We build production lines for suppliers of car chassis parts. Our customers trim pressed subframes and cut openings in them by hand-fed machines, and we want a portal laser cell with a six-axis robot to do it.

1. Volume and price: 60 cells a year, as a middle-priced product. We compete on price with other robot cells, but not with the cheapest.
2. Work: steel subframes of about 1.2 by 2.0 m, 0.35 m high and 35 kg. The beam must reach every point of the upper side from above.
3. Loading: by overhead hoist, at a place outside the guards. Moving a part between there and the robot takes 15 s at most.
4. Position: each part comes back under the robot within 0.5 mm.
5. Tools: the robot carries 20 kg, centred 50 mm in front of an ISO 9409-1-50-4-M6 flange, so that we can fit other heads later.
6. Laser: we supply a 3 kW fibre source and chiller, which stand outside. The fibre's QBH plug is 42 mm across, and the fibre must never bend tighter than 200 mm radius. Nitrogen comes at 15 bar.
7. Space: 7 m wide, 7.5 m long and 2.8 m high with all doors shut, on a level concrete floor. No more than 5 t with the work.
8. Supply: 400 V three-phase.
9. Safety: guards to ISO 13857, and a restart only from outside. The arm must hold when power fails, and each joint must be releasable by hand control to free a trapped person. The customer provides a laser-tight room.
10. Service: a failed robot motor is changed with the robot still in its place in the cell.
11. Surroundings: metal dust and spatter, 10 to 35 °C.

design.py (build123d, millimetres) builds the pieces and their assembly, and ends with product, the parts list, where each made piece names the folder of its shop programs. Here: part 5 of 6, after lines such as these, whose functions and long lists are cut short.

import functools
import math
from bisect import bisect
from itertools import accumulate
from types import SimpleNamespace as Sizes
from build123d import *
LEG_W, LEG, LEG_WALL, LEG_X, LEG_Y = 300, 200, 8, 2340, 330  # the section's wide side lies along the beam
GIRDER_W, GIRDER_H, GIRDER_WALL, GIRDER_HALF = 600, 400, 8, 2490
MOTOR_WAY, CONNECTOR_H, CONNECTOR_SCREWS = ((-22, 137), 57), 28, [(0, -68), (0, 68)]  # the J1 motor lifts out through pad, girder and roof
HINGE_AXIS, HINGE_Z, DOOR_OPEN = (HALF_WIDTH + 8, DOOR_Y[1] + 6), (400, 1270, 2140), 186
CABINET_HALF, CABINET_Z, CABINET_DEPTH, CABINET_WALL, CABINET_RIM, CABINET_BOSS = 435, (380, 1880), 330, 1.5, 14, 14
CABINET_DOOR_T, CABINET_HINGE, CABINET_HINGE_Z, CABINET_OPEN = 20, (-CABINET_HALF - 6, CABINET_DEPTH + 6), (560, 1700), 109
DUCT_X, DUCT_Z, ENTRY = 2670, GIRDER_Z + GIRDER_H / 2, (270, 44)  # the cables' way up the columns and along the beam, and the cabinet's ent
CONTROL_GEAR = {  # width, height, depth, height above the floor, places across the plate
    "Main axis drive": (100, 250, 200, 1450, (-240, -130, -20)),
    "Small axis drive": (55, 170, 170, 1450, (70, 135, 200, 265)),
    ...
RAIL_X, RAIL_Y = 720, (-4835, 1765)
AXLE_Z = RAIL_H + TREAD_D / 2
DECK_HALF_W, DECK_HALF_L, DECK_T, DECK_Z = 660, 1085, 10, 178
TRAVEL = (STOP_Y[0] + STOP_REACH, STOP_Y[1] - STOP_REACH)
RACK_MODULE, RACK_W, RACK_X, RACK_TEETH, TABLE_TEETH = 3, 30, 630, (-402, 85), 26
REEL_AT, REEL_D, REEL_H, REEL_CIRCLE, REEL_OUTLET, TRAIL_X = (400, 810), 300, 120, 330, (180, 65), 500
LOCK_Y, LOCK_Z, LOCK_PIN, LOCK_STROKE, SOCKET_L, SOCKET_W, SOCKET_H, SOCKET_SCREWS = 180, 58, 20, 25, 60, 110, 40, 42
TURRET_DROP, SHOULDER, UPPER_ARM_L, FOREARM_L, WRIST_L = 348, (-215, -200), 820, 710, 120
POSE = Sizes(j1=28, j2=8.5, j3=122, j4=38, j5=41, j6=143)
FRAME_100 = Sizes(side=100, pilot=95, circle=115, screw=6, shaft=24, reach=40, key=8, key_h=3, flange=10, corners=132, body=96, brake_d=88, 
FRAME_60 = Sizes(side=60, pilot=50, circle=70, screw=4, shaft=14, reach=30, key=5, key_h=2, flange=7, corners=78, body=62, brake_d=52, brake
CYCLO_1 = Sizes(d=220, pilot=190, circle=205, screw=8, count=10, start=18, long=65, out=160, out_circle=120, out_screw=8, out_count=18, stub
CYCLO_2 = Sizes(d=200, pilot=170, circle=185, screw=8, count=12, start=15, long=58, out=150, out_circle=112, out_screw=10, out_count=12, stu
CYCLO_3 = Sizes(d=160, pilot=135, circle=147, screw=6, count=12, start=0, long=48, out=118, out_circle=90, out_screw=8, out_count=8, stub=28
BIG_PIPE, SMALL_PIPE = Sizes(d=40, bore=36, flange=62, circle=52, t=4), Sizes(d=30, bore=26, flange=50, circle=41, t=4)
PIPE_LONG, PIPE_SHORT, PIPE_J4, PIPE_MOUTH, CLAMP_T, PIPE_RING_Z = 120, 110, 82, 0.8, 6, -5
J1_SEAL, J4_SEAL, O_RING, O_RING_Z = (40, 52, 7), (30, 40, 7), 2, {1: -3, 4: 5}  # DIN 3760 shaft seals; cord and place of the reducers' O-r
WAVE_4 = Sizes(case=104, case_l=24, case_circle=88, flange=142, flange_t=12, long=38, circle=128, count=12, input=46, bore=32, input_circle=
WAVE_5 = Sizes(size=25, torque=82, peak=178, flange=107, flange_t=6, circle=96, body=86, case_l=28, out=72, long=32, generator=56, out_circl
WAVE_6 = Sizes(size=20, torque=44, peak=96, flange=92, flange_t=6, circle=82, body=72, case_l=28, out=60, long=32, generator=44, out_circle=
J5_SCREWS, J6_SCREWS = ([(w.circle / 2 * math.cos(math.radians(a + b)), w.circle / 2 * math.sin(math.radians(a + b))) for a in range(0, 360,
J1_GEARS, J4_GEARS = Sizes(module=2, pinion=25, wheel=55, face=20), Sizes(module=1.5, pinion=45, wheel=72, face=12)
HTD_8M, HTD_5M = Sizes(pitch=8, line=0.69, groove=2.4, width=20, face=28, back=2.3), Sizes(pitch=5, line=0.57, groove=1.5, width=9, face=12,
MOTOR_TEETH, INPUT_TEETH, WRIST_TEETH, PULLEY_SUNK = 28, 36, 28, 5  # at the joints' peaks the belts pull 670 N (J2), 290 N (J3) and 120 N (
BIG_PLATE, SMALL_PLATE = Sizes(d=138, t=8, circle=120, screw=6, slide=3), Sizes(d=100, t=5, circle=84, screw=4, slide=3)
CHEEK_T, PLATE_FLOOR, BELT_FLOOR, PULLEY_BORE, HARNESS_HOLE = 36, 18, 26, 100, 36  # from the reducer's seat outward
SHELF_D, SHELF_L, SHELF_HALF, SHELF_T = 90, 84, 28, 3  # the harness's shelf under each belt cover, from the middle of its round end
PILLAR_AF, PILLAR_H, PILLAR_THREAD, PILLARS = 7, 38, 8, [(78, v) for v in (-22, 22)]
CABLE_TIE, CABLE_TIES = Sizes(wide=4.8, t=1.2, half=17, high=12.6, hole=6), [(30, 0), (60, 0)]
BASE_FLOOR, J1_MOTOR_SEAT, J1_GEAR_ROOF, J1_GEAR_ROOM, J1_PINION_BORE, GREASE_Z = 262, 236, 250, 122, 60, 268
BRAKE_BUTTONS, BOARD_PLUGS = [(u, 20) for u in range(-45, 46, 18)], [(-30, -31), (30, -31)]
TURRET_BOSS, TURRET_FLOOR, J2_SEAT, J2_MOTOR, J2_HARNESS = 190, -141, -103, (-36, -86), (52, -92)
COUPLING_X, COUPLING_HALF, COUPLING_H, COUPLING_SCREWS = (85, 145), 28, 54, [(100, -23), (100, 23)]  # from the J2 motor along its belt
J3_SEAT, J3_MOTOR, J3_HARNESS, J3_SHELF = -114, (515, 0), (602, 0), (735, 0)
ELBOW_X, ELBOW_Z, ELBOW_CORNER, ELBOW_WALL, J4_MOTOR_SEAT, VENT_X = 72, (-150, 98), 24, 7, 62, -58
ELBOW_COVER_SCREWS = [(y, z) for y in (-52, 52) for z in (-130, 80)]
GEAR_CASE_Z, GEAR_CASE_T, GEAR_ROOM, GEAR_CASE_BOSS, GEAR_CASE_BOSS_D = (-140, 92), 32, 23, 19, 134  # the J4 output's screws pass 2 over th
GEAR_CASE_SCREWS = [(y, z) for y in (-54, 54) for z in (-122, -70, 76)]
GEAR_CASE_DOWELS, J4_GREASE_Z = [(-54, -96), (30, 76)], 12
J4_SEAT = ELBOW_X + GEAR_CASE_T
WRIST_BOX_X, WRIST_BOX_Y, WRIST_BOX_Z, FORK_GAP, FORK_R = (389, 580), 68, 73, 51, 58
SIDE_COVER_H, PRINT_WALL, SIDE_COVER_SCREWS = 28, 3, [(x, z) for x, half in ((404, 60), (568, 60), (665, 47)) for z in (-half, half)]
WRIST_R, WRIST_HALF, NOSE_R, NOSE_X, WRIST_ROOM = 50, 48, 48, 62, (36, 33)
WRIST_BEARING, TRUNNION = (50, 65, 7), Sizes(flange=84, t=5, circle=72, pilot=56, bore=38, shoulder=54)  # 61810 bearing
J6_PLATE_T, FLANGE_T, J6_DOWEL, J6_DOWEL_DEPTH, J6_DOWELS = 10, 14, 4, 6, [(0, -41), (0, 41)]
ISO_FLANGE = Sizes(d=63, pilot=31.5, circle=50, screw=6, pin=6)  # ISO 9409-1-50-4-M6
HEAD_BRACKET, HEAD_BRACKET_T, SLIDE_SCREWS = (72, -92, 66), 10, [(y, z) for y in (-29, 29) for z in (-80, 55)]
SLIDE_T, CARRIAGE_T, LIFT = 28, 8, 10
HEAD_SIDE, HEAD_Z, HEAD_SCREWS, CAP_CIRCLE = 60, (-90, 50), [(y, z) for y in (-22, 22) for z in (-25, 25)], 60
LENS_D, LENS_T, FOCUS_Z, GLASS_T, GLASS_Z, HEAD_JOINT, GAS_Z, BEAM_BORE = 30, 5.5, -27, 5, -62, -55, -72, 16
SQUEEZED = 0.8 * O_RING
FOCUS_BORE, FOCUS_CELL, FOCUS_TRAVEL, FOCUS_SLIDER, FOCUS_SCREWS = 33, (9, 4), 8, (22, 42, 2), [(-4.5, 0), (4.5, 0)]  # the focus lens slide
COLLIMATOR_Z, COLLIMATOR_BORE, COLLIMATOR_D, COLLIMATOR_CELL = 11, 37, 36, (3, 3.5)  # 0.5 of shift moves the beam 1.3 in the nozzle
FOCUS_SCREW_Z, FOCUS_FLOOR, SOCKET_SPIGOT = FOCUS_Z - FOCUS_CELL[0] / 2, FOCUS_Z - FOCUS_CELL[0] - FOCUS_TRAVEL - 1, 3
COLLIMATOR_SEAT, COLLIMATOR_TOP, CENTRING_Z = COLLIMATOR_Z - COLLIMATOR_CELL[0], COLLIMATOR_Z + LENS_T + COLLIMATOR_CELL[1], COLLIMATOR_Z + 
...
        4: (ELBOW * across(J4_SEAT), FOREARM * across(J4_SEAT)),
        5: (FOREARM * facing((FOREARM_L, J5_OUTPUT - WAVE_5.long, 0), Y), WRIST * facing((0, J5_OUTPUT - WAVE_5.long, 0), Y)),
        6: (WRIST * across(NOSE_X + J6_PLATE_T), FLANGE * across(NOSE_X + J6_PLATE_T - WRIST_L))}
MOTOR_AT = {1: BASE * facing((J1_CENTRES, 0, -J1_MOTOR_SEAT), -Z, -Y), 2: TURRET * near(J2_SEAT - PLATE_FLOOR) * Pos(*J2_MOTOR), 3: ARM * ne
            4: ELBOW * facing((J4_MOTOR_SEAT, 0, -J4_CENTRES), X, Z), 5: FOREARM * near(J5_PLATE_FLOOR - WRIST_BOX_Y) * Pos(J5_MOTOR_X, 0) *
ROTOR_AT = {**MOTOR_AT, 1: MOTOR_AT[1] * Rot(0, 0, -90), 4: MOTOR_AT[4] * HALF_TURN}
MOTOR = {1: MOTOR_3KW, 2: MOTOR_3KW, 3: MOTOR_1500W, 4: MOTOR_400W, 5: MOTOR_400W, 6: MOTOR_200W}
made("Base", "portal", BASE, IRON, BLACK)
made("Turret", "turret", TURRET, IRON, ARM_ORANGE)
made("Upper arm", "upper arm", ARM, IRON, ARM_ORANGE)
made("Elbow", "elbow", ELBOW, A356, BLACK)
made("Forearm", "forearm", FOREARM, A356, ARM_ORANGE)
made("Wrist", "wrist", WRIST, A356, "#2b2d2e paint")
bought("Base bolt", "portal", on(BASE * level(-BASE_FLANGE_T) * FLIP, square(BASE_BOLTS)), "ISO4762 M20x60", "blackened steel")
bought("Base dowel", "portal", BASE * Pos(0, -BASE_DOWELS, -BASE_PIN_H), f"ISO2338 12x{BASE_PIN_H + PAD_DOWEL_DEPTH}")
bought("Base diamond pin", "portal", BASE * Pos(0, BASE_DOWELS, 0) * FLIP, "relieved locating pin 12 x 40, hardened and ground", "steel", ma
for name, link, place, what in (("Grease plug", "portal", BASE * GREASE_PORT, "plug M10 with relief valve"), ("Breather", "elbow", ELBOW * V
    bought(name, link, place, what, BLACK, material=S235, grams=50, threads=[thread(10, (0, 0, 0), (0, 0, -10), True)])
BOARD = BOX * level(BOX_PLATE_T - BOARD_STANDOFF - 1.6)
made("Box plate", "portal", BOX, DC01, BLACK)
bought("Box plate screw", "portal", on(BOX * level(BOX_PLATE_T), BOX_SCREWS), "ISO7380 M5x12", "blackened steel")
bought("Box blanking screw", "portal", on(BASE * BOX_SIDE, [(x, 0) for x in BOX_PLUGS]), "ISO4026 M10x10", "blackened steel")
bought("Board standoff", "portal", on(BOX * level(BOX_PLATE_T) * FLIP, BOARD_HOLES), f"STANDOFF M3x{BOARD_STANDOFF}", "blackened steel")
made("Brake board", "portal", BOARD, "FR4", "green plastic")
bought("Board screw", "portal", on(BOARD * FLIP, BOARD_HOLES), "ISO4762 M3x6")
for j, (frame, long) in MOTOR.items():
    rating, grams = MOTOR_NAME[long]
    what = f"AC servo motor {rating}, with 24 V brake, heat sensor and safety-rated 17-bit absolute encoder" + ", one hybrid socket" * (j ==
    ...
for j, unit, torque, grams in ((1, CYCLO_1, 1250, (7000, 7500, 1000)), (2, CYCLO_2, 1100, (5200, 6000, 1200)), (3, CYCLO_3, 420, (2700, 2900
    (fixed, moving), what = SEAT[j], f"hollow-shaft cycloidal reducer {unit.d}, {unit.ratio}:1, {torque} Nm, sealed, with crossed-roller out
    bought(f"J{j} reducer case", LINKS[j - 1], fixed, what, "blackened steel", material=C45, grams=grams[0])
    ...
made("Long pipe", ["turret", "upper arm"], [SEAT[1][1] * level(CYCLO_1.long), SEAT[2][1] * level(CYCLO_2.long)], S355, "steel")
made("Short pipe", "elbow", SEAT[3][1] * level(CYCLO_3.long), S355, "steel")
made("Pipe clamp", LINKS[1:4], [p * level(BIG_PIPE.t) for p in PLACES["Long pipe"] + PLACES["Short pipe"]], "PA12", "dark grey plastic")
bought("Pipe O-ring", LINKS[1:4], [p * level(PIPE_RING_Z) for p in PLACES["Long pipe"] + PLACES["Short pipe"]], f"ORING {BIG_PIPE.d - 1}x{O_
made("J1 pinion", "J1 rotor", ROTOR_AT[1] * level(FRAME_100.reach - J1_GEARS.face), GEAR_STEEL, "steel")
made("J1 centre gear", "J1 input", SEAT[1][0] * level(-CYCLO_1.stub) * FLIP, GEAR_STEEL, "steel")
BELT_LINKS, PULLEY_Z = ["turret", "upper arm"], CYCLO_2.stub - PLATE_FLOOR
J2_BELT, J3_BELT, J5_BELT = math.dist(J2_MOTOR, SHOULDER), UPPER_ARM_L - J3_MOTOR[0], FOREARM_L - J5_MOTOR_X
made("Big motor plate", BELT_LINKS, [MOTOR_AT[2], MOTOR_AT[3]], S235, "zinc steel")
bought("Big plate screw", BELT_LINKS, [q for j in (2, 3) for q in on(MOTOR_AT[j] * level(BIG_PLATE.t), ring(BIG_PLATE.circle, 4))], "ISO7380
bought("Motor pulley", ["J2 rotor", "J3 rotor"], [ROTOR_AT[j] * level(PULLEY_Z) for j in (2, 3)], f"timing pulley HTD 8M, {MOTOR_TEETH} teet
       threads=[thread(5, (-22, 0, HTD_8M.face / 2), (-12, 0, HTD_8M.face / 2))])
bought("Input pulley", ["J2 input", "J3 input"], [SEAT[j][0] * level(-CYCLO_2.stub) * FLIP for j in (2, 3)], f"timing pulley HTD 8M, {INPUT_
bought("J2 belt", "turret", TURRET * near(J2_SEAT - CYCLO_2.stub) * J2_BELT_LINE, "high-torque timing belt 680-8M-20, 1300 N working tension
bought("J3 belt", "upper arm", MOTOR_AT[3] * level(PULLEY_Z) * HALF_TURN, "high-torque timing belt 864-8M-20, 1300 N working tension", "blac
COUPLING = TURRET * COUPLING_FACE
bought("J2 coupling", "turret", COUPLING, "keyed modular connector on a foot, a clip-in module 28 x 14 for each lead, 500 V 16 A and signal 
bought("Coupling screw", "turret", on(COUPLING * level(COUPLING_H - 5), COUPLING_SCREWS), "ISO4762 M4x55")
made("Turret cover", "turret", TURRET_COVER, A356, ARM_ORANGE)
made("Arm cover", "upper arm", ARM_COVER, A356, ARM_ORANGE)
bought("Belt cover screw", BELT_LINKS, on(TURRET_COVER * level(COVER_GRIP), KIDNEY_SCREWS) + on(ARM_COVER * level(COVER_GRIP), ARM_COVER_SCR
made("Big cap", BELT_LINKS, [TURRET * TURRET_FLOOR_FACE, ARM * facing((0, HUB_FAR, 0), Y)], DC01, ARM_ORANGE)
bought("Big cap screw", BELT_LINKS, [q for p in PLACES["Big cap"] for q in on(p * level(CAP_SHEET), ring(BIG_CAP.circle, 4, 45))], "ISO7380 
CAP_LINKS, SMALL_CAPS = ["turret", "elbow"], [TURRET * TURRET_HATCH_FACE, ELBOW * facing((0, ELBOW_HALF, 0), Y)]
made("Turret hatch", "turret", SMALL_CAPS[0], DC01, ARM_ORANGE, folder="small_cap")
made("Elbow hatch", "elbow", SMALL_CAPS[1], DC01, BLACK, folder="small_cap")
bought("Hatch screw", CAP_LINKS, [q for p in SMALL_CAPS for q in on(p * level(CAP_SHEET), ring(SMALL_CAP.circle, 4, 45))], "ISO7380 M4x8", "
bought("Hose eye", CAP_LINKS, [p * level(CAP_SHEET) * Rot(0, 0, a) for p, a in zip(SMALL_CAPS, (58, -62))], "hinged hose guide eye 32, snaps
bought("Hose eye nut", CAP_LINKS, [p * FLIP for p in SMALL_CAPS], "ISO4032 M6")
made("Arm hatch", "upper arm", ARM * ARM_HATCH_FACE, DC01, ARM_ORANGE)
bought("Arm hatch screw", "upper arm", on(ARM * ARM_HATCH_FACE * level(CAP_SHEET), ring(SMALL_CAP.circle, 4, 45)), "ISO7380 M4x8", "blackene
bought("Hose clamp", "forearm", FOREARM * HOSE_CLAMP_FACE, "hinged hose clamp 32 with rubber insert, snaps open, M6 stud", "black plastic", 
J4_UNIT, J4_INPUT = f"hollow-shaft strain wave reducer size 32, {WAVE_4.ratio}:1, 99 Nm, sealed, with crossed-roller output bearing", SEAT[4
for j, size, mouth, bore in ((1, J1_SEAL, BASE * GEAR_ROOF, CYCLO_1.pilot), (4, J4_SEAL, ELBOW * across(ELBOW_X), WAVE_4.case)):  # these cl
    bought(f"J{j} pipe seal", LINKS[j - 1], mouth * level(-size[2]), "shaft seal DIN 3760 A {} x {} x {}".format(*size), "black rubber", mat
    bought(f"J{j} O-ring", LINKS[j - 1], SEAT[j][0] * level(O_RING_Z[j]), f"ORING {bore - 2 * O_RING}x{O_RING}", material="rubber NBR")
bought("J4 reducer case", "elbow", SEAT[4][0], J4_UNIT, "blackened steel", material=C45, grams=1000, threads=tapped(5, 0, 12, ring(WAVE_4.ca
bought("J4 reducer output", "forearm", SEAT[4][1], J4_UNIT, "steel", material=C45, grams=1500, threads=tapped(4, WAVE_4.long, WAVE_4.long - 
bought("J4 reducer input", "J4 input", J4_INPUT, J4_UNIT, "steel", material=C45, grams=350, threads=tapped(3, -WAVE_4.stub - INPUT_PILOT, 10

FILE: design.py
bought("J4 case screw", "elbow", on(SEAT[4][0] * level(GEAR_ROOM - GEAR_CASE_T) * FLIP, ring(WAVE_4.case_circle, 8)), "ISO4762 M5x20")
bought("J4 output screw", "forearm", on(SEAT[4][1] * level(WAVE_4.long - WAVE_4.flange_t) * FLIP, ring(WAVE_4.circle, WAVE_4.count, 15)), "ISO4762 M5x20")
made("J4 pipe", "forearm", SEAT[4][1] * level(WAVE_4.long), S355, "steel")
bought("J4 pipe screw", "forearm", on(SEAT[4][1] * level(WAVE_4.long + SMALL_PIPE.t + CLAMP_T), ring(SMALL_PIPE.circle, 4, 45)), "ISO4762 M4x16")
made("J4 pipe clamp", "forearm", PLACES["J4 pipe"][0] * level(SMALL_PIPE.t), "PA12", "dark grey plastic")
bought("J4 pipe O-ring", "forearm", PLACES["J4 pipe"][0] * level(PIPE_RING_Z), f"ORING {SMALL_PIPE.d - 1}x{O_RING}", material="rubber NBR")
made("J4 centre gear", "J4 input", J4_INPUT * level(-WAVE_4.stub) * FLIP, GEAR_STEEL, "steel")
bought("J4 input screw", "J4 input", on(PLACES["J4 centre gear"][0] * level(J4_GEARS.face - J4_WHEEL[-1]), ring(WAVE_4.input_circle, 6)), "ISO4762 M3x12")
made("J4 pinion", "J4 rotor", ROTOR_AT[4] * level(23.5) * FLIP, GEAR_STEEL, "steel")
made("Gear case", "elbow", ELBOW * across(ELBOW_X), AL6061, BLACK)
LOCATING_PIN = f"relieved locating pin {RELIEVED_PIN.d} x {RELIEVED_PIN.shank + RELIEVED_PIN.head}, hardened and ground"
DOWEL_LINE = Vector(GEAR_CASE_DOWELS[1]) - Vector(GEAR_CASE_DOWELS[0])
bought("Gear case dowel", "elbow", on(ELBOW * across(ELBOW_X - 8), GEAR_CASE_DOWELS[:1]), "ISO2338 6x16")
bought("Gear case diamond pin", "elbow", ELBOW * across(ELBOW_X) * facing(GEAR_CASE_DOWELS[1], Z, DOWEL_LINE.cross(Z)), LOCATING_PIN, "steel", material=C45, grams=3)
bought("J4 grease plug", "elbow", PLACES["Gear case"][0] * J4_GREASE_PORT, "ISO4026 M8x10", "blackened steel")
bought("Gear case screw", "elbow", on(ELBOW * across(J4_SEAT - 8), GEAR_CASE_SCREWS), "ISO4762 M6x35", "blackened steel")
made("Elbow cover", "elbow", ELBOW * facing((-ELBOW_X, 0, 0), -X, -Y), "PA12", BLACK)
bought("Elbow cover screw", "elbow", on(PLACES["Elbow cover"][0] * level(8), ELBOW_COVER_SCREWS), "ISO4762 M4x16", "blackened steel")

for j, unit, grams in ((5, WAVE_5, (600, 640, 210)), (6, WAVE_6, (450, 420, 150))):
    what = f"strain wave reducer unit size {unit.size}, {unit.ratio}:1, {unit.torque} Nm, {unit.peak} Nm peak, sealed, with crossed-roller output bearing"
    bought(f"J{j} reducer case", LINKS[j - 1], SEAT[j][0], what, "blackened steel", material=C45, grams=grams[0])
    bought(f"J{j} reducer output", LINKS[j], SEAT[j][1], what, "steel", material=C45, grams=grams[1], threads=tapped(unit.out_screw, unit.long, unit.long - 11, ring(unit.out_circle, 8, 22.5)))
    bought(f"J{j} reducer input", "J5 input" if j == 5 else "J6 rotor", SEAT[j][0], what, "steel", material=C45, grams=grams[2])
bought("J5 case screw", "forearm", on(SEAT[5][0] * FLIP, J5_SCREWS), "ISO4762 M4x16")
bought("J5 output screw", "wrist", on(WRIST * facing((0, -WRIST_ROOM[0], 0), Y), ring(WAVE_5.out_circle, 8, 22.5)), "ISO4762 M5x16")
made("Small motor plate", "forearm", MOTOR_AT[5], S235, "zinc steel")
bought("Small plate screw", "forearm", on(MOTOR_AT[5] * level(SMALL_PLATE.t), ring(SMALL_PLATE.circle, 4)), "ISO7380 M4x12")
WRIST_PULLEYS = [ROTOR_AT[5] * level(FRAME_60.reach - HTD_5M.face), SEAT[5][0] * level(-5) * FLIP]
for name, link, place, form in zip(("Wrist pulley", "Wrist input pulley"), ("J5 rotor", "J5 input"), WRIST_PULLEYS, ("flanged", "plain")):
    bought(name, link, place, f"timing pulley HTD 5M, {WRIST_TEETH} teeth, {form}, bore 14 with keyway", "aluminium", material=AL6061, grams=42, threads=[thread(5, (-16, 0, HTD_5M.face / 2), (-7, 0, HTD_5M.face / 2))])
bought("J5 belt", "forearm", WRIST_PULLEYS[0] * HALF_TURN, "high-torque timing belt 600-5M-9, 250 N working tension", "black rubber", material="rubber CR", grams=22)
made("Side cover", "forearm", [FOREARM * near(-WRIST_BOX_Y), FOREARM * facing((0, WRIST_BOX_Y, 0), Y)], "PA12", ARM_ORANGE)
bought("Side cover screw", "forearm", [q for p in PLACES["Side cover"] for q in on(p * level(SIDE_COVER_H - 5), SIDE_COVER_SCREWS)], "ISO4762 M4x30", "blackened steel")
made("Trunnion", "forearm", FOREARM * facing((FOREARM_L, WRIST_BOX_Y, 0), Y), C45, "steel")
bought("Trunnion screw", "forearm", on(PLACES["Trunnion"][0] * level(TRUNNION.t), ring(TRUNNION.circle, 4, 45)), "ISO4762 M4x12")
for name, link in (("Wrist bearing inner", "forearm"), ("Wrist bearing outer", "wrist")):
    bought(name, link, WRIST * facing((0, WRIST_HALF - WRIST_BEARING[2], 0), Y), "ball bearing 61810-2RS 50 x 65 x 7", "steel", material="bearing steel 100Cr6", grams=26)
made("J6 plate", "wrist", MOTOR_AT[6], AL6061, "#2b2d2e paint")
bought("J6 dowel", "wrist", on(MOTOR_AT[6] * level(-J6_DOWEL_DEPTH), J6_DOWELS), f"ISO2338 {J6_DOWEL}x{2 * J6_DOWEL_DEPTH}")
bought("J6 case screw", "wrist", on(SEAT[6][0] * level(WAVE_6.flange_t), J6_SCREWS), "ISO4762 M4x25", "blackened steel")
made("Tool flange", "flange", TOOL, C45, "blackened steel")
bought("Flange screw", "flange", on(TOOL * level(-6), FLANGE_SCREWS), "ISO4762 M4x20")


def set_screw(hub, shaft, z, long):
    return hub * facing((0.01 - shaft / 2 - long, 0, z), -X)


bought("Set screw", ["table pinion", "J2 rotor", "J3 rotor"], [set_screw(PLACES["Table pinion"][0], GEARBOX_SHAFT, -TABLE_PINION[4] / 2, 10), *(set_screw(p, FRAME_100.shaft, HTD_8M.face / 2, 10) for p in PLACES["Motor pulley"])], "ISO4026 M5x10")
bought("Pinion set screw", ["J1 rotor", "J4 rotor"], [set_screw(PLACES[name][0], gear[5], -gear[4] / 2, 8) for name, gear in (("J1 pinion", J1_PINION), ("J4 pinion", J4_PINION))], "ISO4026 M5x8")
bought("Wrist set screw", ["J5 rotor", "J5 input"], [set_screw(p, FRAME_60.shaft, HTD_5M.face / 2, 6) for p in WRIST_PULLEYS], "ISO4026 M5x6")

# ---------------------------------------------------------------- laser head
SLIDE = "ball screw slide actuator 24 V 50 W with brake and encoder, stroke 20, 100 N"
made("Head bracket", "flange", TOOL, AL6061, HEAD_GREY)
bought("Bracket pin", "flange", TOOL * Pos(*FLANGE_PIN[0]) * FLIP, LOCATING_PIN, "steel", material=C45, grams=3)
bought("Bracket screw", "flange", on(TOOL * level(HEAD_BRACKET_T - 6.5), ring(ISO_FLANGE.circle, 4, 45)), "ISO4762 M6x16")
bought("Lift slide", "flange", TOOL, SLIDE, HEAD_GREY, material=AL6061, grams=900)
bought("Lift carriage", "head", TOOL, SLIDE, "aluminium", material=AL6061, grams=180, threads=tapped(4, HEAD_BRACKET_T + SLIDE_T + CARRIAGE_T, HEAD_BRACKET_T + SLIDE_T + 0.05, HEAD_SCREWS))
bought("Slide screw", "flange", on(TOOL * level(HEAD_BRACKET_T + 5), SLIDE_SCREWS), "ISO4762 M4x12")
made("Head body", "head", HEAD, AL6061, HEAD_GREY)
bought("Head screw", "head", on(HEAD * across(HEAD_SIDE / 2 - 6), HEAD_SCREWS), "ISO4762 M4x60")
made("Gas block", "head", HEAD, AL6061, HEAD_GREY, threads=[thread(20, (0, 0, HEAD_Z[0] + RING_DEPTH), (0, 0, HEAD_Z[0] + HOLDER_TAPPED), False, 1.5)])
bought("Gas block screw", "head", on(HEAD * level(HEAD_Z[0] + 5) * FLIP, ring(CAP_CIRCLE, 4, 45)), "ISO4762 M4x40")
bought("Optics O-ring", "head", HEAD * level(GLASS_Z - SQUEEZED / 2), f"ORING {LENS_D - 2 * O_RING}x{O_RING}", material="rubber FKM")
bought("Holder O-ring", "head", HEAD * level(HEAD_Z[0] + RING_LEAD + HOLDER_RING_ROOM / 2), f"ORING 17x{O_RING}", material="rubber FKM")
bought("Cover glass", "head", HEAD * level(GLASS_Z), "protective window 30 x 5, fused silica", "clear", material="glass", grams=8)
made("Lens spacer", "head", HEAD * level(COLLIMATOR_TOP), AL6061, "black anodised aluminium")
FOCUS_LENS, COLLIMATOR = "focus lens 30, f 160, fused silica, in its cell", "collimating lens 30, f 60, fused silica, in its cell"
bought("Focus lens", "focus", HEAD * level(FOCUS_Z), FOCUS_LENS, "clear", material="glass", grams=10)
bought("Focus cell", "focus", HEAD * level(FOCUS_Z), FOCUS_LENS, "steel", material=STAINLESS, grams=52, threads=[thread(4, *((x, y, FOCUS_SCREW_Z - FOCUS_Z) for x in (FOCUS_BORE / 2, 9))) for y, _ in FOCUS_SCREWS])
made("Focus slider", "focus", HEAD * FOCUS_FACE, STAINLESS, "steel")
bought("Focus screw", "focus", on(HEAD * FOCUS_FACE * level(FOCUS_SLIDER[2]), FOCUS_SCREWS), "ISO4762 M4x20")
bought("Collimator lens", "head", HEAD * level(COLLIMATOR_Z), COLLIMATOR, "clear", material="glass", grams=10)
bought("Collimator cell", "head", HEAD * level(COLLIMATOR_Z), COLLIMATOR, "steel", material=STAINLESS, grams=36)
bought("Centring screw", "head", [HEAD * p for p in CENTRING[:2]], f"ISO4026 M4x{CENTRING_L}")
bought("Spring plunger", "head", [HEAD * p for p in CENTRING[2:]], "spring plunger M4 with pin, stroke 1.5, 5 to 16 N", "steel", material=STAINLESS, grams=0.8, threads=[thread(4, (0, 0, 0), (0, 0, 2 - CENTRING_L), True)])
bought("Gap amplifier", "head", HEAD * AMPLIFIER_FACE, "capacitive gap sensor amplifier, 24 V 1 W", HEAD_GREY, material=AL6061, grams=60)
bought("Amplifier screw", "head", on(HEAD * AMPLIFIER_FACE * level(AMPLIFIER[2]), AMPLIFIER_SCREWS), "ISO4762 M4x20")
bought("Fibre socket", "head", HEAD * level(HEAD_Z[1]), "QBH fibre receptacle with water-cooled plug, 3 kW", "steel", material=STAINLESS, grams=440)
bought("Fibre socket screw", "head", on(HEAD * level(HEAD_Z[1] + 6), ring(CAP_CIRCLE, 4, 45)), "ISO4762 M4x12")
bought("Gas fitting", "head", HEAD * facing((HEAD_SIDE / 2, 0, GAS_Z), X), "push-in fitting M10, 6 mm hose, 20 bar", "steel", material="brass C360", grams=15, threads=[thread(10, (0, 0, 0), (0, 0, -8), True)])
made("Nozzle holder", "head", HEAD * level(HEAD_Z[0]), AL6061, "aluminium", threads=[thread(20, (0, 0, HOLDER_STUB), (0, 0, RING_DEPTH), True, 1.5), thread(14, (0, 0, -HOLDER_L), (0, 0, 10 - HOLDER_L), False, 1)])
bought("Ceramic ring", "head", HEAD * level(HEAD_Z[0] - HOLDER_L), "ceramic nozzle ring M14x1 to M10x1", "white plastic", grams=14, threads=[thread(14, (0, 0, 7), (0, 0, 0), True, 1), thread(10, (0, 0, -CERAMIC_L), (0, 0, 9 - CERAMIC_L), False, 1)])
made("Nozzle", "head", HEAD * level(TIP_Z + NOZZLE_L), "copper", "chrome", threads=[thread(10, (0, 0, 7), (0, 0, 2), True, 1)])

# ---------------------------------------------------------------- harness shelves
SHELF_FLOORS = [COUPLING, ARM * J3_SHELF_FACE]
SHELF_TOPS = [p * level(PILLAR_H + SHELF_T) for p in SHELF_FLOORS]
bought("Shelf pillar", BELT_LINKS, [q for p in SHELF_FLOORS for q in on(p, PILLARS)], f"hexagon spacer M4 x {PILLAR_H}, male and female, {PILLAR_AF} across flats", "zinc steel", material=S235, grams=12,
       threads=[thread(4, (0, 0, 0), (0, 0, -PILLAR_THREAD), True), *tapped(4, PILLAR_H, PILLAR_H - PILLAR_THREAD, CENTRE)])
made("Harness shelf", BELT_LINKS, [p * level(PILLAR_H) for p in SHELF_FLOORS], DC01, "zinc steel")
bought("Shelf screw with thread lock", BELT_LINKS, [q for p in SHELF_TOPS for q in on(p, PILLARS)], "ISO4762 M4x10")
bought("Cable tie", BELT_LINKS, [q for p in SHELF_TOPS for q in on(p, CABLE_TIES)], f"cable tie {CABLE_TIE.wide} x 160, heat-stabilised, 105 C", "black plastic", material="PA6", grams=1, flexible=True)


# ================================================================ order of assembly
def put(pieces, direction, travel, **more):
    """One step: copies, or all copies of a piece, come from that direction."""
    names = [c for p in ([pieces] if isinstance(pieces, str) else pieces) for c in (every(p) if p in PLACES else [p])]
    return [{"put": names, "from": [round(v, 5) for v in direction], "travel": travel, **more}]


def place_of(copy):
    name, _, k = copy.rpartition("-")
    return PLACES[name][int(k) - 1]


def drive(name, which=slice(None), travel=None):
    """Screws, nuts and pins go in along their own axes; those that point the same way share a step."""
    size, steps = PIECES[name].get("bought", "").rpartition("x")[2], {}
    for copy in every(name)[which]:
        steps.setdefault(tuple(way(place_of(copy))), []).append(copy)
    return [s for direction, names in steps.items() for s in put(names, direction, travel or (int(size) + 2 if size.isdigit() else 20))]


def along(copy, travel, *others, **more):
    """A copy comes along its own z; against it, if the travel is negative."""
    return put([copy, *others], way(place_of(copy), Z if travel > 0 else -Z), abs(travel), **more)


def first(*names):
    return [{"put": list(names)}]


def group(name, steps, direction, travel):
    return [{"group": name, "steps": steps}, *put(f"@{name}", direction, travel)]


def part_of(k, count):
    return slice(k * count, (k + 1) * count)


def motor(j):
    return [f"J{j} {part}-1" for part in ("stator", "rotor", "brake", "encoder")]


def reducer(j):
    return [f"J{j} reducer {part}-1" for part in ("case", "output", "input")]


def column_steps(k):
    out = X if k == 0 else -X
    return (first(f"Foot plate-{k + 1}") + put(every("Leg")[part_of(k, 2)], Z, 50) + put(f"Tie-{k + 1}", out, LEG_W + 50) + put(every("Gusset")[part_of(k, 6)], Z, 50)
            + put(f"Head tube-{k + 1}", Z, LEG + 50) + put([f"Door stop-{k + 1}", f"Door post-{k + 1}"], Z, 50) + put(f"Door stay-{k + 1}", Z, 600) + put(f"Cap plate-{k + 1}", Z, 50)
            + (put("Plate rail", out, 30) if k == 0 else []))


def face_steps(k, side):
    panel = first(f"Orange panel {side}-1") + put(every("Long spacer")[part_of(k, 3)] + every("Short spacer")[part_of(k, 2)] + [f"Notch rim-{k + 1}"], Y, 100)
    trim = first(f"Trim-{k + 1}") + put(every("Trim stud")[part_of(k, 4)], -Y, 15)
    return group(f"{side} front", first(f"Front face {side}-1") + group(f"{side} trim", trim, -Y, 30) + drive("Trim nut", part_of(k, 4)) + group(f"{side} panel", panel, -Y, 60) + drive("Panel screw", part_of(k, 5)), -Y, 250)


def earth_steps(n):
    return along(f"Earth lug-{n}", 15) + along(f"Earth lock washer-{n}", 15) + along(f"Earth nut-{n}", 15)


def rear_steps(k, side):
    electric = along("Earth stud-4", -15) + earth_steps(4) + drive("Isolator handle") + drive("Isolator") + drive("Panel socket", travel=30) + drive("Socket nut", travel=30)
    fluid = drive("Fibre gland") + drive("Fibre gland nut") + along("Gas valve-1", 20) + drive("Valve screw")
    return group(f"{side} rear", first(f"Rear face {side}-1") + (fluid if k else drive("Cable gland") + drive("Gland nut") + electric), Y, 250)


def side_steps(k):
    buttons = drive("Reset button", part_of(k, 1), 50) + drive("Stop button", part_of(k, 1), 50) + drive("Button nut", part_of(k, 2), 50)
    return group(f"side {k + 1}", first(f"Inner side-{k + 1}") + along(f"Switch plate-{k + 1}", 10) + buttons, X if k else -X, 60)


def door_steps(k):
    """The hinge pins are welded to the post before it is painted, and the door is dropped on them; here they come with the door."""
    n, out = k + 1, X if k == 0 else -X
    return group(f"door {n}", first(f"Door-{n}") + put(every("Door rib")[part_of(k, 2)], -out, 40) + put(every("Hinge socket")[part_of(k, 3)] + every("Hinge pin")[part_of(k, 3)], out, 30)
                 + along(f"Earth stud-{n + 4}", -15) + ([] if k else earth_steps(5)) + along(f"Latch housing-{n}", 30, f"Latch handle-{n}") + drive("Latch screw", part_of(k, 2)), out, 60)


def fence_steps(k):
    s, posts = 1 - 2 * k, [(f"Post-{3 * k + i}", 3 * k + i) for i in (1, 2, 3)] + [(f"Curtain post-{2 * k + i}", 6 + 2 * k + i) for i in (1, 2)]
    return (put([f"Post foot-{n}" for _, n in posts], Z, 30) + put([name for name, _ in posts], Z, 30) + put([f"Post cap-{n}" for _, n in posts], Z, 30)
            + put([f"{name}-{k + 1}" for name in ("Front mesh", "Side mesh", "Front infill", "Rear infill")], X * s, 100) + put(f"Rear mesh-{k + 1}", Y, 100))


def console_steps():
    return (put(every("Post foot")[-1], Z, 30) + put("Console post-1", Z, 30) + put(every("Post cap")[-1], Z, 30) + drive("Console rivet nut")
            + put(["Console", "Console stop", "Console button", "Console key"], way(CONSOLE), 30) + drive("Console screw", travel=80))


def ring_in(copy):
    return [{"put": [copy], "in_place": "opened"}]


def cyclo_steps(j, pipe):
    return first(*reducer(j)) + ring_in(f"Pipe O-ring-{j}") + along(pipe, 130) + along(f"Pipe clamp-{j}", 15) + drive(f"J{j} pipe screw")


def belt_steps(j, k, cover):
    drive_group = (first(f"Big motor plate-{k + 1}") + put(motor(j), way(MOTOR_AT[j], -Z), 50) + drive(f"J{j} motor screw") + along(f"Motor pulley-{k + 1}", 40) + drive("Set screw", part_of(k + 1, 1)))
    return (along(f"Input pulley-{k + 1}", 40) + drive(f"J{j} input screw") + group(f"J{j} motor", drive_group, way(MOTOR_AT[j]), 250) + drive("Big plate screw", part_of(k, 4))
            + [{"put": [f"J{j} belt-1"], "in_place": "wound"}] + drive("Shelf pillar", part_of(k, 2)) + along(f"Harness shelf-{k + 1}", 20) + drive("Shelf screw with thread lock", part_of(k, 2))
            + (along("J2 coupling-1", 60) + drive("Coupling screw") if j == 2 else []) + [{"put": every("Cable tie")[part_of(k, 2)], "in_place": "tied"}] + along(cover, 60) + drive("Belt cover screw", part_of(k, 4)))


def hatch_steps(k, name):
    return group(name.lower(), first(f"{name}-1") + along(f"Hose eye-{k + 1}", 15) + drive("Hose eye nut", part_of(k, 1)), way(SMALL_CAPS[k]), 20) + drive("Hatch screw", part_of(k, 4))


def arm_steps():
    """Its screws are 12.9 and go in with thread locker; the motors' and the gear case's faces get flange sealant."""
    j1_unit = cyclo_steps(1, "Long pipe-1") + ring_in("J1 O-ring-1") + along("J1 centre gear-1", 60) + drive("J1 input screw")
    j1_motor = first(*motor(1)) + along("J1 pinion-1", 40) + drive("Pinion set screw", part_of(0, 1))
    board = first("Box plate-1") + put("Board standoff", X, 15) + along("Brake board-1", -20) + drive("Board screw")
    j4_unit = first(*reducer(4)) + ring_in("J4 O-ring-1") + ring_in("J4 pipe O-ring-1") + along("J4 pipe-1", 90) + along("J4 pipe clamp-1", 15) + drive("J4 pipe screw")
    forearm = (first("Forearm-1") + group("J4 reducer", j4_unit, way(FOREARM, -X), 40) + drive("J4 output screw") + along("Gear case-1", -70) + drive("J4 case screw") + along("J4 centre gear-1", 40) + drive("J4 input screw"))
    elbow = (first("Elbow-1") + along("J4 pipe seal-1", 15) + put(motor(4), way(ELBOW, -X), 180) + drive("J4 motor screw") + along("J4 pinion-1", -25) + drive("Pinion set screw", part_of(1, 1)) + along("Breather-1", 15)
             + drive("Gear case dowel") + drive("Gear case diamond pin") + group("forearm", forearm, way(ELBOW, X), 60) + drive("Gear case screw") + drive("J4 grease plug"))
    j5_motor = first("Small motor plate-1") + put(motor(5), way(MOTOR_AT[5], -Z), 40) + drive("J5 motor screw") + along("Wrist pulley-1", 20) + drive("Wrist set screw", part_of(0, 1))
    nozzle = first("Nozzle holder-1") + ring_in("Holder O-ring-1") + along("Ceramic ring-1", -15) + along("Nozzle-1", -15)
    gas = first("Gas block-1") + along("Optics O-ring-1", 15) + along("Cover glass-1", 15) + along("Gas fitting-1", 15) + group("nozzle", nozzle, way(HEAD, -Z), 15)
    head = (first("Head body-1") + along("Focus cell-1", 100, "Focus lens-1") + along("Focus slider-1", 10) + drive("Focus screw") + along("Collimator cell-1", 50, "Collimator lens-1")
            + drive("Centring screw") + drive("Spring plunger") + along("Lens spacer-1", 40)
            + along("Fibre socket-1", 20) + drive("Fibre socket screw") + along("Gap amplifier-1", 15) + drive("Amplifier screw") + group("gas block", gas, way(HEAD, -Z), 15) + drive("Gas block screw"))
    return (first("Base-1") + along("J1 pipe seal-1", 110) + group("J1 reducer", j1_unit, -Z, 130) + drive("J1 case screw") + group("J1 motor", j1_motor, Z, 300) + drive("J1 motor screw") + along("Grease plug-1", 15)
            + group("brake board", board, X, 40) + drive("Box plate screw") + drive("Box blanking screw")
            + put("Turret-1", -Z, 30) + drive("J1 output screw") + along("Big cap-1", 20) + drive("Big cap screw", part_of(0, 4))
            + group("J2 reducer", cyclo_steps(2, "Long pipe-2"), way(TURRET, Y), 300) + drive("J2 case screw") + put("Upper arm-1", way(ARM, Y), 300) + drive("J2 output screw")
            + along("Big cap-2", 20) + drive("Big cap screw", part_of(1, 4)) + belt_steps(2, 0, "Turret cover-1") + hatch_steps(0, "Turret hatch")
            + group("J3 reducer", cyclo_steps(3, "Short pipe-1"), way(ARM, Y), 260) + drive("J3 case screw") + group("elbow", elbow, way(ARM, Y), 200) + drive("J3 output screw") + belt_steps(3, 1, "Arm cover-1")
            + along("Arm hatch-1", 20) + drive("Arm hatch screw") + along("Hose clamp-1", 15) + hatch_steps(1, "Elbow hatch") + along("Elbow cover-1", 30) + drive("Elbow cover screw")
            + group("wrist", first("Wrist-1") + along("Wrist bearing outer-1", 15, "Wrist bearing inner-1"), way(FOREARM, X), 120) + put(reducer(5), way(FOREARM, -Y), 40) + drive("J5 case screw") + drive("J5 output screw")
            + along("Trunnion-1", 35) + drive("Trunnion screw") + along("Wrist input pulley-1", 20) + drive("Wrist set screw", part_of(1, 1), 25)
            + group("J5 motor", j5_motor, way(MOTOR_AT[5]), 140) + drive("Small plate screw") + [{"put": ["J5 belt-1"], "in_place": "wound"}]
            + drive("J6 dowel") + group("J6 motor", first("J6 plate-1") + put(motor(6), way(WRIST, -X), 40) + drive("J6 motor screw"), way(WRIST, X), 110) + put(reducer(6), way(WRIST, X), 30) + drive("J6 case screw")
            + along("Side cover-1", 35) + along("Side cover-2", 35) + drive("Side cover screw")
            + along("Tool flange-1", 15) + drive("Flange screw") + group("bracket", first("Head bracket-1") + along("Bracket pin-1", -15), way(TOOL), 20) + drive("Bracket screw")
            + along("Lift slide-1", 20, "Lift carriage-1") + drive("Slide screw") + group("head", head, way(TOOL), 20) + drive("Head screw"))


def table_steps():
    steps = first("Deck-1") + put("Side bar", -Z, 60) + put("Cross tube", -Z, 60) + put("Drive bracket-1", -Z, 60) + drive("Fixture pin") + drive("Diamond pin")
    for k in range(4):
        wheel = (first(SPOOLS[k]) + along(f"Wheel bearing outer-{2 * k + 1}", -20, f"Wheel bearing inner-{2 * k + 1}") + along(f"Wheel spacer-{k + 1}", 90) + along(f"Wheel bearing outer-{2 * k + 2}", 25, f"Wheel bearing inner-{2 * k + 2}")
                 + along(f"Axle-{k + 1}", -100) + along(f"End washer-{2 * k + 1}", 10) + drive("Axle screw", part_of(2 * k, 1)))
        steps += group(f"wheel {k + 1}", wheel, way(AXLES[k]), 40) + along(f"End washer-{2 * k + 2}", 10) + drive("Axle screw", part_of(2 * k + 1, 1))
    return (steps + along("Table gearmotor-1", -80, "Table gearmotor shaft-1") + along("Lock solenoid-1", -110, "Lock pin-1") + drive("Table drive screw") + along("Table pinion-1", 60) + drive("Set screw", part_of(0, 1))
            + put("Pinion guard-1", X, 70) + drive("Guard screw") + put("Cable reel-1", -Z, 60) + drive("Reel screw", travel=REEL_H + 20))


def from_above(names, out, aside):
    """Fasteners under a lip of the cladding come down through the open roof, go under the lip, and along their axes."""
    return [{"put": names, "path": [[out * v for v in way(place_of(names[0]))], list(aside), [0, 0, 100]]}]


def cladding_steps():
    feet, inward = every("Skin foot screw"), [(0, 42, 0), (0, -42, 0), (0, -42, 0), (0, 42, 0)]
    steps = face_steps(0, "right") + face_steps(1, "left") + rear_steps(0, "right") + rear_steps(1, "left") + side_steps(0) + side_steps(1)
    for k, side in enumerate((1, -1)):
        front, rear, (a, middle, b) = (feet[9 * k + i:9 * k + i + 3] for i in (0, 3, 6))
        steps += from_above(front, 15, inward[2 * k]) + from_above(rear, 15, inward[2 * k + 1]) + from_above([a, b], 15, (60 * side, 0, 0)) + put(middle, Z, 15)
    for screw in every("Skin top screw"):  # these come down beside the beam, and pass between legs and skin
        x, y, _ = point(place_of(screw))
        steps += from_above([screw], 24, (math.copysign(45, x), math.copysign(280, y), 0))
    steps += put("Fascia-1", -Y, 200) + put("Fascia-2", Y, 200)
    for name in ("Mitre screw", "Mitre nut"):
        steps += [s for k in range(4) for s in from_above(every(name)[part_of(k, 3)], 14, [1.7 * v for v in inward[k]])]
    cams = [s for n in (1, 2) for s in along(f"Latch cam-{n}", -10) + along(f"Cam washer-{n}", -10)] + drive("Cam screw")
    soffits = [s for k in range(2) for s in group(f"soffit {k + 1}", first(f"Soffit-{k + 1}") + put(every("Soffit washer")[part_of(k, len(SOFFIT_INNER_SCREWS))], Z, 10), -Z, 20)]
    return steps + door_steps(0) + door_steps(1) + cams + soffits + drive("Soffit screw") + drive("Grommet") + drive("Small grommet") + drive("Fibre grommet")

def assembly_order():
    beam = (first("Girder floor-1") + put("Diaphragm", Z, 30) + along("Girder web-1", 30) + along("Girder web-2", 30) + put("Girder roof-1", Z, 30) + put("End plate", -Z, 30) + put("Arm pad-1", -Z, 30)
            + put(every("Outrigger")[:8], -Z, 60) + put(every("Outrigger")[8:], Z, 60) + drive("Beam rivet nut"))
    gear_plate = first("Gear plate-1") + put(every("Earth stud")[:3], -X, 15) + drive("Plate rivet nut")
    rack = first("Rack-1") + put("Rack bracket", -X, 20) + drive("Rack screw")
    fixture = first("Fixture plate-1") + put(["Tall post", "Short post", "Rest pad", "Bridge", "Handle"], Z, 30) + drive("Support screw") + drive("Handle screw")
    curtains = [s for k in range(4) for s in put([f"Light curtain-{k + 1}", f"Curtain window-{k + 1}", *every("Curtain cap")[part_of(k, 2)]], way(GATES[k], X), 30) + drive("Curtain screw", part_of(k, 2), 80)]
    return (column_steps(0) + group("left column", column_steps(1), Z, 50) + group("beam", beam, Z, 100) + drive("Beam bolt") + put(["Base dowel", "Base diamond pin"], -Z, 30)
            + put("Cabinet-1", X, 30) + group("gear plate", gear_plate, X, CABINET_DEPTH) + drive("Gear plate screw") + put(list(CONTROL_GEAR), X, CABINET_DEPTH) + drive("Control gear screw")
            + earth_steps(1) + earth_steps(2) + earth_steps(3) + put("Cabinet door-1", Z, 40) + put("Fibre retractor-1", Y, 100) + drive("Retractor screw", travel=100)
            + put("Arm connector", Z, GIRDER_H + 20) + drive("Arm connector screw", travel=GIRDER_H + 20) + cladding_steps()
            + group("arm", arm_steps(), -Z, 60) + [s for k in range(4) for s in drive("Base bolt", part_of(k, 1), 90)] + put("Roof", Z, 30) + drive("Roof screw")  # the arm is plugged in through the manhole first
            + put(["Rail", "Cable anchor", "Cable trough"], Z, 30) + group("rack", rack, Z, 30) + group("table", table_steps(), Z, 120) + put("Lock socket-1", -Y, 120, aside={"Lock pin-1": [-LOCK_STROKE, 0, 0]}) + drive("Lock socket screw")
            + put("End stop", Z, 30) + drive("End stop screw") + drive("Buffer")
            + group("fixture", fixture, Z, 25) + drive("Fixture screw", travel=50) + [{"put": ["Subframe-1"], "path": [[0, 0, 40], [400, 0, 0], [0, -300, 0]]}]
            + fence_steps(0) + fence_steps(1) + drive("Post rivet nut") + curtains + console_steps())


# ================================================================ joins
def joins():
    def each(kind, a, b):
        """Every copy of a is joined to its share of b."""
        a, b = (every(n) if isinstance(n, str) else n for n in (a, b))
        return [[x, b[k * len(b) // len(a)], kind] for k, x in enumerate(a)]

    posts, faces = every("Post") + every("Curtain post") + every("Console post"), ["Rear face right-1", "Rear face left-1"]
    panels, ends = ["Orange panel right-1", "Orange panel left-1"], {"Front mesh": ("Curtain post-1", "Post-1", "Curtain post-3", "Post-4"), "Side mesh": ("Post-2", "Post-3", "Post-5", "Post-6"), "Rear mesh": ("Post-3", "Curtain post-2", "Post-6", "Curtain post-4")}
    welds = [("Leg", "Foot plate"), ("Gusset", "Foot plate"), ("Gusset", "Leg"), ("Leg", "Tie"), ("Leg", "Head tube"), ("Leg", "Cap plate"), ("Cap plate", "Head tube"), ("Plate rail", every("Leg")[:2]),
             *((name, flange) for name in ("Girder web", "Diaphragm") for flange in ("Girder floor", "Girder roof")), *(("Diaphragm", [web]) for web in every("Girder web")),
             ("End plate", "Girder floor"), ("Arm pad", "Girder floor"), (every("Outrigger")[:8], "Girder floor"), (every("Outrigger")[8:], "Girder roof"),
             ("Long spacer", panels), ("Short spacer", panels), ("Notch rim", panels), ("Door stop", "Foot plate"), ("Door rib", "Door"), ("Hinge socket", "Door"), ("Hinge pin", "Door post"),
             ("Door post", "Foot plate"), ("Door stay", "Door post"), ("Door stay", every("Leg")[1::2]),
             ("Front infill", ["Post-1", "Post-4"]), ("Rear infill", ["Post-2", "Post-5"]),
             (posts, "Post foot"), (posts, "Post cap"), *((list(at), name) for name, at in ends.items()),
             ("Side bar", "Deck"), ("Cross tube", "Deck"), ("Cross tube", ["Side bar-1"]), ("Cross tube", ["Side bar-2"]), ("Drive bracket", "Deck")]  # MAG fillets
    presses = [("Trim stud", "Trim"), ("Board standoff", "Box plate"), ("Base dowel", "Arm pad"), ("Fixture pin", "Deck"), ("Diamond pin", "Deck"), ("Bracket pin", "Head bracket"), ("Gear case dowel", "Elbow"), ("Gear case diamond pin", "Elbow"), ("J6 dowel", "Wrist"), ("Base diamond pin", "Arm pad"),
               ("Wheel bearing outer", SPOOLS), ("Wrist bearing outer", "Wrist"), ("Wrist bearing inner", "Trunnion"), ("J1 pipe seal", "Base"), ("J4 pipe seal", "Elbow"),
               ("Earth stud", ["Gear plate-1"] * 3 + ["Rear face right-1"] + every("Door"))]  # studs and standoffs are clinched
    nuts, inner, outriggers = every("Beam rivet nut"), len(SOFFIT_HANGERS), every("Outrigger")
    crimps = (each("crimp", nuts[:-inner], outriggers) + each("crimp", nuts[-inner:], outriggers[:3] + outriggers[4:7])
              + each("crimp", "Post rivet nut", "Curtain post") + each("crimp", "Plate rivet nut", "Gear plate") + each("crimp", "Console rivet nut", "Console post"))
    return ([j for a, b in welds for j in each("weld", a, b)] + [j for a, b in presses for j in each("press", a, b)] + each("snap", "Grommet", faces) + each("snap", "Fibre grommet", "Soffit") + each("snap", "Small grommet", ["Front face right-1", "Front face left-1"])
            + crimps + each("glue", "Soffit washer", "Soffit") + each("tie", "Cable tie", "Harness shelf") + [["Subframe-1", support, "rests"] for support in every("Tall post") + every("Rest pad")])


# ================================================================ motion
def hinge(name, carrier, moves, place, direction=Z, **more):
    return {"name": name, "type": "hinge", "on": carrier, "moves": moves, "at": point(place), "axis": way(place, direction), **more}

def joints():
    """The arm's own ranges. In this cell the safe zone keeps J2 under 185, short of the beam, and the controller keeps J1 and J4 to J6 to what head and fibre allow."""
    about = lambda angle, half: [-half - angle, half - angle]
    axes = [hinge("J1", "portal", "turret", TURRET, range=about(POSE.j1, 170)), hinge("J2", "turret", "upper arm", SEAT[2][0] * level(25), range=[0, 240]), hinge("J3", "upper arm", "elbow", SEAT[3][0] * level(25), range=about(POSE.j3, 125)),
            hinge("J4", "elbow", "forearm", SEAT[4][0] * level(16), range=about(POSE.j4, 180)), hinge("J5", "forearm", "wrist", WRIST, Y, range=about(POSE.j5, 125)), hinge("J6", "wrist", "flange", SEAT[6][0] * level(18), range=about(POSE.j6, 360)),
            {"name": "lift", "type": "slide", "on": "flange", "moves": "head", "at": point(TOOL, 0, 0, HEAD_BRACKET_T + SLIDE_T), "axis": way(HEAD), "range": list(both(LIFT))},
            {"name": "focus", "type": "slide", "on": "head", "moves": "focus", "at": point(HEAD, 0, 0, FOCUS_Z), "axis": way(HEAD), "range": list(both(FOCUS_TRAVEL)), "holds_by": ["Focus slider-1", "Head body-1"]},
            {"name": "table", "type": "slide", "on": "portal", "moves": "table", "at": [0, 0, AXLE_Z], "axis": [0, 1, 0], "range": list(TRAVEL), "after": {"lock": -LOCK_STROKE}, "lifts_off": True},
            {"name": "lock", "type": "slide", "on": "table", "moves": "lock pin", "at": point(LOCK), "axis": [1, 0, 0], "range": [-LOCK_STROKE, 0]}]
    rotors = [hinge(f"J{j} rotor", LINKS[j - 1], f"J{j} rotor", MOTOR_AT[j] * level(-20), Z if j in (1, 4, 6) else -Z) for j in MOTOR] + [hinge(f"J{j} input", LINKS[j - 1], f"J{j} input", SEAT[j][0] * level(10)) for j in range(1, 6)]
    table = [hinge("table pinion", "table", "table pinion", DRIVE)] + [{**hinge(name, "table", name, p * level(RAIL_X - DECK_HALF_W)), "axis": [1, 0, 0]} for name, p in zip(WHEELS, AXLES)]
    doors = [hinge(door, "portal", door, PLACES["Hinge pin"][3 * k + 1], range=[0, DOOR_OPEN], after={latch: -90}, holds_by="hand") for k, (door, latch) in enumerate(zip(DOORS, LATCHES))]
    latches = [hinge(latch, door, latch, PLACES["Latch housing"][k], range=[-90, 0], holds_by=[f"Latch housing-{k + 1}", f"Latch handle-{k + 1}"]) for k, (door, latch) in enumerate(zip(DOORS, LATCHES))]
    cabinet = hinge("cabinet door", "portal", "cabinet door", CABINET * near(CABINET_HINGE_Z[0]) * Pos(*CABINET_HINGE), range=[0, CABINET_OPEN], after={"right latch": -90, "right door": 120}, holds_by="hand")
    return axes + rotors + table + doors + latches + [cabinet]


def stops():
    ends = [("table", TRAVEL[0], "Wheel-1", "Buffer-1"), ("table", TRAVEL[1], "Wheel-2", "Buffer-2"), *(("lift", at, "Lift carriage-1", "Lift slide-1") for at in both(LIFT)), *(("focus", at, "Focus screw-1", "Head body-1") for at in both(FOCUS_TRAVEL)),
            *(("lock", at, "Lock pin-1", "Lock solenoid-1") for at in (-LOCK_STROKE, 0)),
            ("cabinet door", 0, "Cabinet door-1", "Cabinet-1"), ("cabinet door", CABINET_OPEN, "Cabinet door-1", "Front face right-1"),
            ("right door", 0, "Door-1", "Door stop-1"), ("right door", DOOR_OPEN, "Door-1", "Rear face right-1"), ("left door", 0, "Door-2", "Door stop-2"), ("left door", DOOR_OPEN, "Door-2", "Front face left-1"),
            *((latch, at, f"Latch handle-{k + 1}", f"Latch housing-{k + 1}") for k, latch in enumerate(LATCHES) for at in (-90, 0))]
    return [{"joint": joint, "at": at, "between": [a, b]} for joint, at, a, b in ends]


def couples():
    ratios = {1: CYCLO_1.ratio, 2: CYCLO_2.ratio, 3: CYCLO_3.ratio, 4: WAVE_4.ratio, 5: WAVE_5.ratio, 6: WAVE_6.ratio}
    units = [{"follows": f"J{j} input" if j < 6 else "J6 rotor", "drive": f"J{j}", "ratio": -ratio, "between": [f"J{j} reducer input-1", f"J{j} reducer output-1"], "unit": True} for j, ratio in ratios.items()]
    gears = [{"follows": f"J{j} rotor", "drive": f"J{j} input", "ratio": -g.wheel / g.pinion, "between": [f"J{j} pinion-1", f"J{j} centre gear-1"]} for j, g in ((1, J1_GEARS), (4, J4_GEARS))]
    belts = [{"follows": f"J{j} rotor", "drive": f"J{j} input", "between": [a, b], "belt": f"J{j} belt-1"} for j, a, b in ((2, "Motor pulley-1", "Input pulley-1"), (3, "Motor pulley-2", "Input pulley-2"), (5, "Wrist pulley-1", "Wrist input pulley-1"))]
    wheels = [{"follows": name, "drive": "table", "between": [SPOOLS[k], f"Rail-{k // 2 + 1}"], "friction": True} for k, name in enumerate(WHEELS)]
    return units + gears + belts + wheels + [{"follows": "table pinion", "drive": "table", "ratio": -360 / (math.pi * RACK_MODULE * TABLE_TEETH), "between": ["Table pinion-1", "Rack-1"]}]


def drives():
    ratings = {1: (1000, 2500, 170), 2: (1100, 2700, 160), 3: (400, 1000, 170), 4: (70, 160, 350), 5: (65, 150, 350), 6: (35, 80, 480)}
    return [*({"joint": f"J{j}", "by": [f"J{j} stator-1", f"J{j} rotor-1"], "rated": rated, "peak": peak, "speed": speed, "brake": True} for j, (rated, peak, speed) in ratings.items()),
            {"joint": "lift", "by": ["Lift slide-1", "Lift carriage-1"], "rated": 100, "peak": 250, "speed": 200, "brake": True},
            {"joint": "table", "by": ["Table gearmotor-1", "Table gearmotor shaft-1"], "rated": 1300, "peak": 3500, "speed": 300, "brake": True},
            {"joint": "lock", "by": ["Lock solenoid-1", "Lock pin-1"], "rated": 60, "peak": 90, "speed": 200}]


# ================================================================ cables
def via(owner, frame, *points, r=60, flat=None, plug=False):
    """Corners of a cable's way on one body; flat is the direction in which a harness lies side by side there. With plug, they are the two faces of a connector."""
    return [Sizes(body=owner, at=(frame * Pos(*p)).position, r=r, flat=flat and Vector(way(frame, flat)), ends=plug and k == 0) for k, p in enumerate(points)]


def fixed(*points, **more):
    return via("portal", Pos(), *points, **more)


def strand(corners, u, v):
    """The way of one cable of a harness, u across it and v above it."""
    legs = [(b.at - a.at).normalized() for a, b in zip(corners, corners[1:])]
    out, side = [], corners[0].flat
    for corner, came, goes in zip(corners, [legs[0], *legs], [*legs, legs[-1]]):
        if corner.flat:
            side = corner.flat * (1 if corner.flat.dot(side) > -0.01 else -1)
        side = (side - came * side.dot(came)).normalized()
        shift, mitre = side * u + came.cross(side) * v, (came + goes).normalized()
        out.append(Sizes(body=corner.body, at=corner.at + shift - came * (shift.dot(mitre) / came.dot(mitre)), r=corner.r, ends=corner.ends))
        side -= mitre * (2 * side.dot(mitre))
    return out


def cable(d, finish, corners):
    legs, through = [b.at - a.at for a, b in zip(corners, corners[1:])], []
    mark = lambda owner, at, heading: through.append([owner, [round(v, 2) for v in at], [round(v, 4) for v in heading]])
    mark(corners[0].body, corners[0].at, legs[0].normalized())
    for k, corner in enumerate(corners[1:-1]):
        came, goes = legs[k].normalized(), legs[k + 1].normalized()
        half = math.radians(came.get_angle(goes)) / 2
        back = min(corner.r * math.tan(half), legs[k].length * (0.49 if k else 0.95), legs[k + 1].length * (0.49 if k < len(legs) - 2 else 0.95))
        if back < 2:
            mark(corner.body, corner.at, (came + goes).normalized())
            continue
        mark(corner.body, corner.at - came * back, came)
        if half > 0.5:
            mark(corner.body, corner.at + (goes - came).normalized() * (back * math.tan(half / 2)), (came + goes).normalized())
        mark(corner.body, corner.at + goes * back, goes)
    mark(corners[-1].body, corners[-1].at, legs[-1].normalized())
    return {"d": d, "finish": finish, "through": through}


def plugged(d, finish, corners):
    """A lead as one cable from each connector to the next."""
    cuts = [0, *(k + 1 for k, corner in enumerate(corners) if corner.ends), len(corners)]
    return [cable(d, finish, corners[a:b]) for a, b in zip(cuts, cuts[1:])]


def terminal(name, k, end, side, out=50, deep=30):
    """From a control unit's upper (1) or lower (-1) terminal strip straight outward."""
    wide, high, depth, *_ = CONTROL_GEAR[name]
    return via("portal", PLACES[name][k], *((side * (wide / 4 + 3), end * (high / 2 + 8 + more), depth - deep) for more in (0, out)))


def socket(j, kind, out):
    """Into a motor's power (0) or encoder (1) socket."""
    frame, high = MOTOR[j][0], socket_heights(MOTOR[j])[kind]
    return via(LINKS[j - 1], MOTOR_AT[j], *(((frame.cap / 2 + 5 if kind else frame.side / 2) + more, 0, high) for more in (out, 0)), r=25)


HARNESS_PITCH, HARNESS_ROW, OVER_CABINET, UNDER_CABINET = 6.5, 3.1, CABINET_Z[1] - 60, CABINET_Z[0] - 70


def arm_cables():
    """One harness runs through the hollow axes; each motor's two leads leave it in that motor's link."""
    j2_belt, j3_belt = (y - BELT_FLOOR - PILLAR_H - SHELF_T - 6 for y in (J2_SEAT, J3_SEAT))
    over = J2_SEAT - BELT_FLOOR - j2_belt
    to = {1: fixed((DUCT_X, 0, OVER_CABINET), (DUCT_X, 0, DUCT_Z), (0, 0, DUCT_Z), flat=Y) + via("portal", CONNECTOR, (0, 0, CONNECTOR_H), (0, 0, -20), flat=Y, plug=True)}
    to[2] = to[1] + via("portal", BASE, (0, 0, -220), flat=Y) + via("turret", TURRET, (0, 0, -22), r=35, flat=Y)
    to[3] = (to[2] + via("turret", TURRET, (J2_HARNESS[0], 0, J2_HARNESS[1]), r=30) + via("turret", TURRET, (J2_HARNESS[0], j2_belt, J2_HARNESS[1]), r=22, flat=Z)
             + via("turret", COUPLING, (0, 0, over), flat=Y) + via("turret", COUPLING, *((x, 0, over) for x in COUPLING_X), flat=Y, plug=True) + via("turret", COUPLING, (J2_BELT, 0, over), r=22, flat=Y)
             + via("upper arm", ARM, (0, 10, 0), r=35, flat=Z) + via("upper arm", ARM, (110, 10, 0)))
    to[4] = (to[3] + via("upper arm", ARM, (200, 10, 0), (430, 10, 60), flat=Y) + via("upper arm", ARM, (600, 10, 60), (J3_HARNESS[0], -60, 0), r=30)
             + via("upper arm", ARM, (J3_HARNESS[0], j3_belt, 0), (UPPER_ARM_L, j3_belt, 0), r=22, flat=Z) + via("elbow", ELBOW, (0, -38, 0), r=20, flat=Z))
    to[5] = to[6] = to[4] + via("elbow", ELBOW, (0, 0, 0), r=22) + via("forearm", FOREARM, (140, 0, 0), (290, 0, 0), flat=Z)
    tails = {1: lambda kind: via("portal", BASE, *((0, y, -J1_MOTOR_SEAT - socket_heights(MOTOR[1])[kind]) for y in (-23, -100)), r=25) + socket(1, kind, 57 if kind else 50),
             2: lambda kind: via("turret", TURRET, (42, 22, -46), (85 if kind else 110, 22, -42), r=25) + socket(2, kind, 78 if kind else 96),
             3: lambda kind: via("upper arm", ARM, (200, 42, 12 * kind)) + socket(3, kind, 110),
             4: lambda kind: socket(4, kind, 58),
             5: lambda kind: socket(5, kind, 80),
             6: lambda kind: (via("forearm", FOREARM, (400, 8, 20 + 6 * kind), (435, 88, 20 + 6 * kind), (FOREARM_L - 3, 88, 6 * kind - 3), r=18) + socket(6, 0, 0)[1:])}
    columns, out = {1: 3.5, 2: 1.9, 3: -1.9, 4: 0.9, 5: -0.9, 6: 0}, []
    for j in MOTOR:
        drive_at = ("Main axis drive", j - 1) if j < 4 else ("Small axis drive", j - 4)
        for kind, d, finish in ((0, 7 if j < 4 else 5.5, "#e07a1f rubber"), (1, 4.5, "#2e8b3d rubber")):
            out += plugged(d, finish, terminal(*drive_at, 1, 1 - 2 * kind, 120) + strand(to[j], -columns[j] * HARNESS_PITCH, (1 - 2 * kind) * HARNESS_ROW) + tails[j](kind))
    for v, plug, start in zip((-20, 20), BOARD_PLUGS, (terminal("Safety controller", 0, 1, -1, 90, 45) + fixed((2750, 20, 1250), (2750, 20, 1720)), terminal("Main axis drive", 2, 1, 1, 120, 15))):
        out += plugged(6, "grey rubber", start + strand(to[1], 30, v / 4) + via("portal", BASE, (v / 4, 30, -20), (0, 75 + v / 2, -75), (0, 75 + v / 2, -145), r=25) + via("portal", BOARD, (75 + v / 2, -27, -60), (*plug, v / 2 - 45), (*plug, -6), r=20))
    cell = via("portal", BOARD, (BOARD_PLUGS[1][0] + 14, BOARD_PLUGS[1][1], -6), (BOARD_PLUGS[1][0] + 14, BOARD_PLUGS[1][1], -25), (50, 30, -60), r=15) + via("portal", BASE, (0, 55, -70), (0, 38, -20), r=15)
    return out + [cable(3, "#b3261e rubber", cell + via("portal", CONNECTOR, (0, 38, -20)))]  # the cell's line, bridged to the six encoder leads in the arm's half of the plug
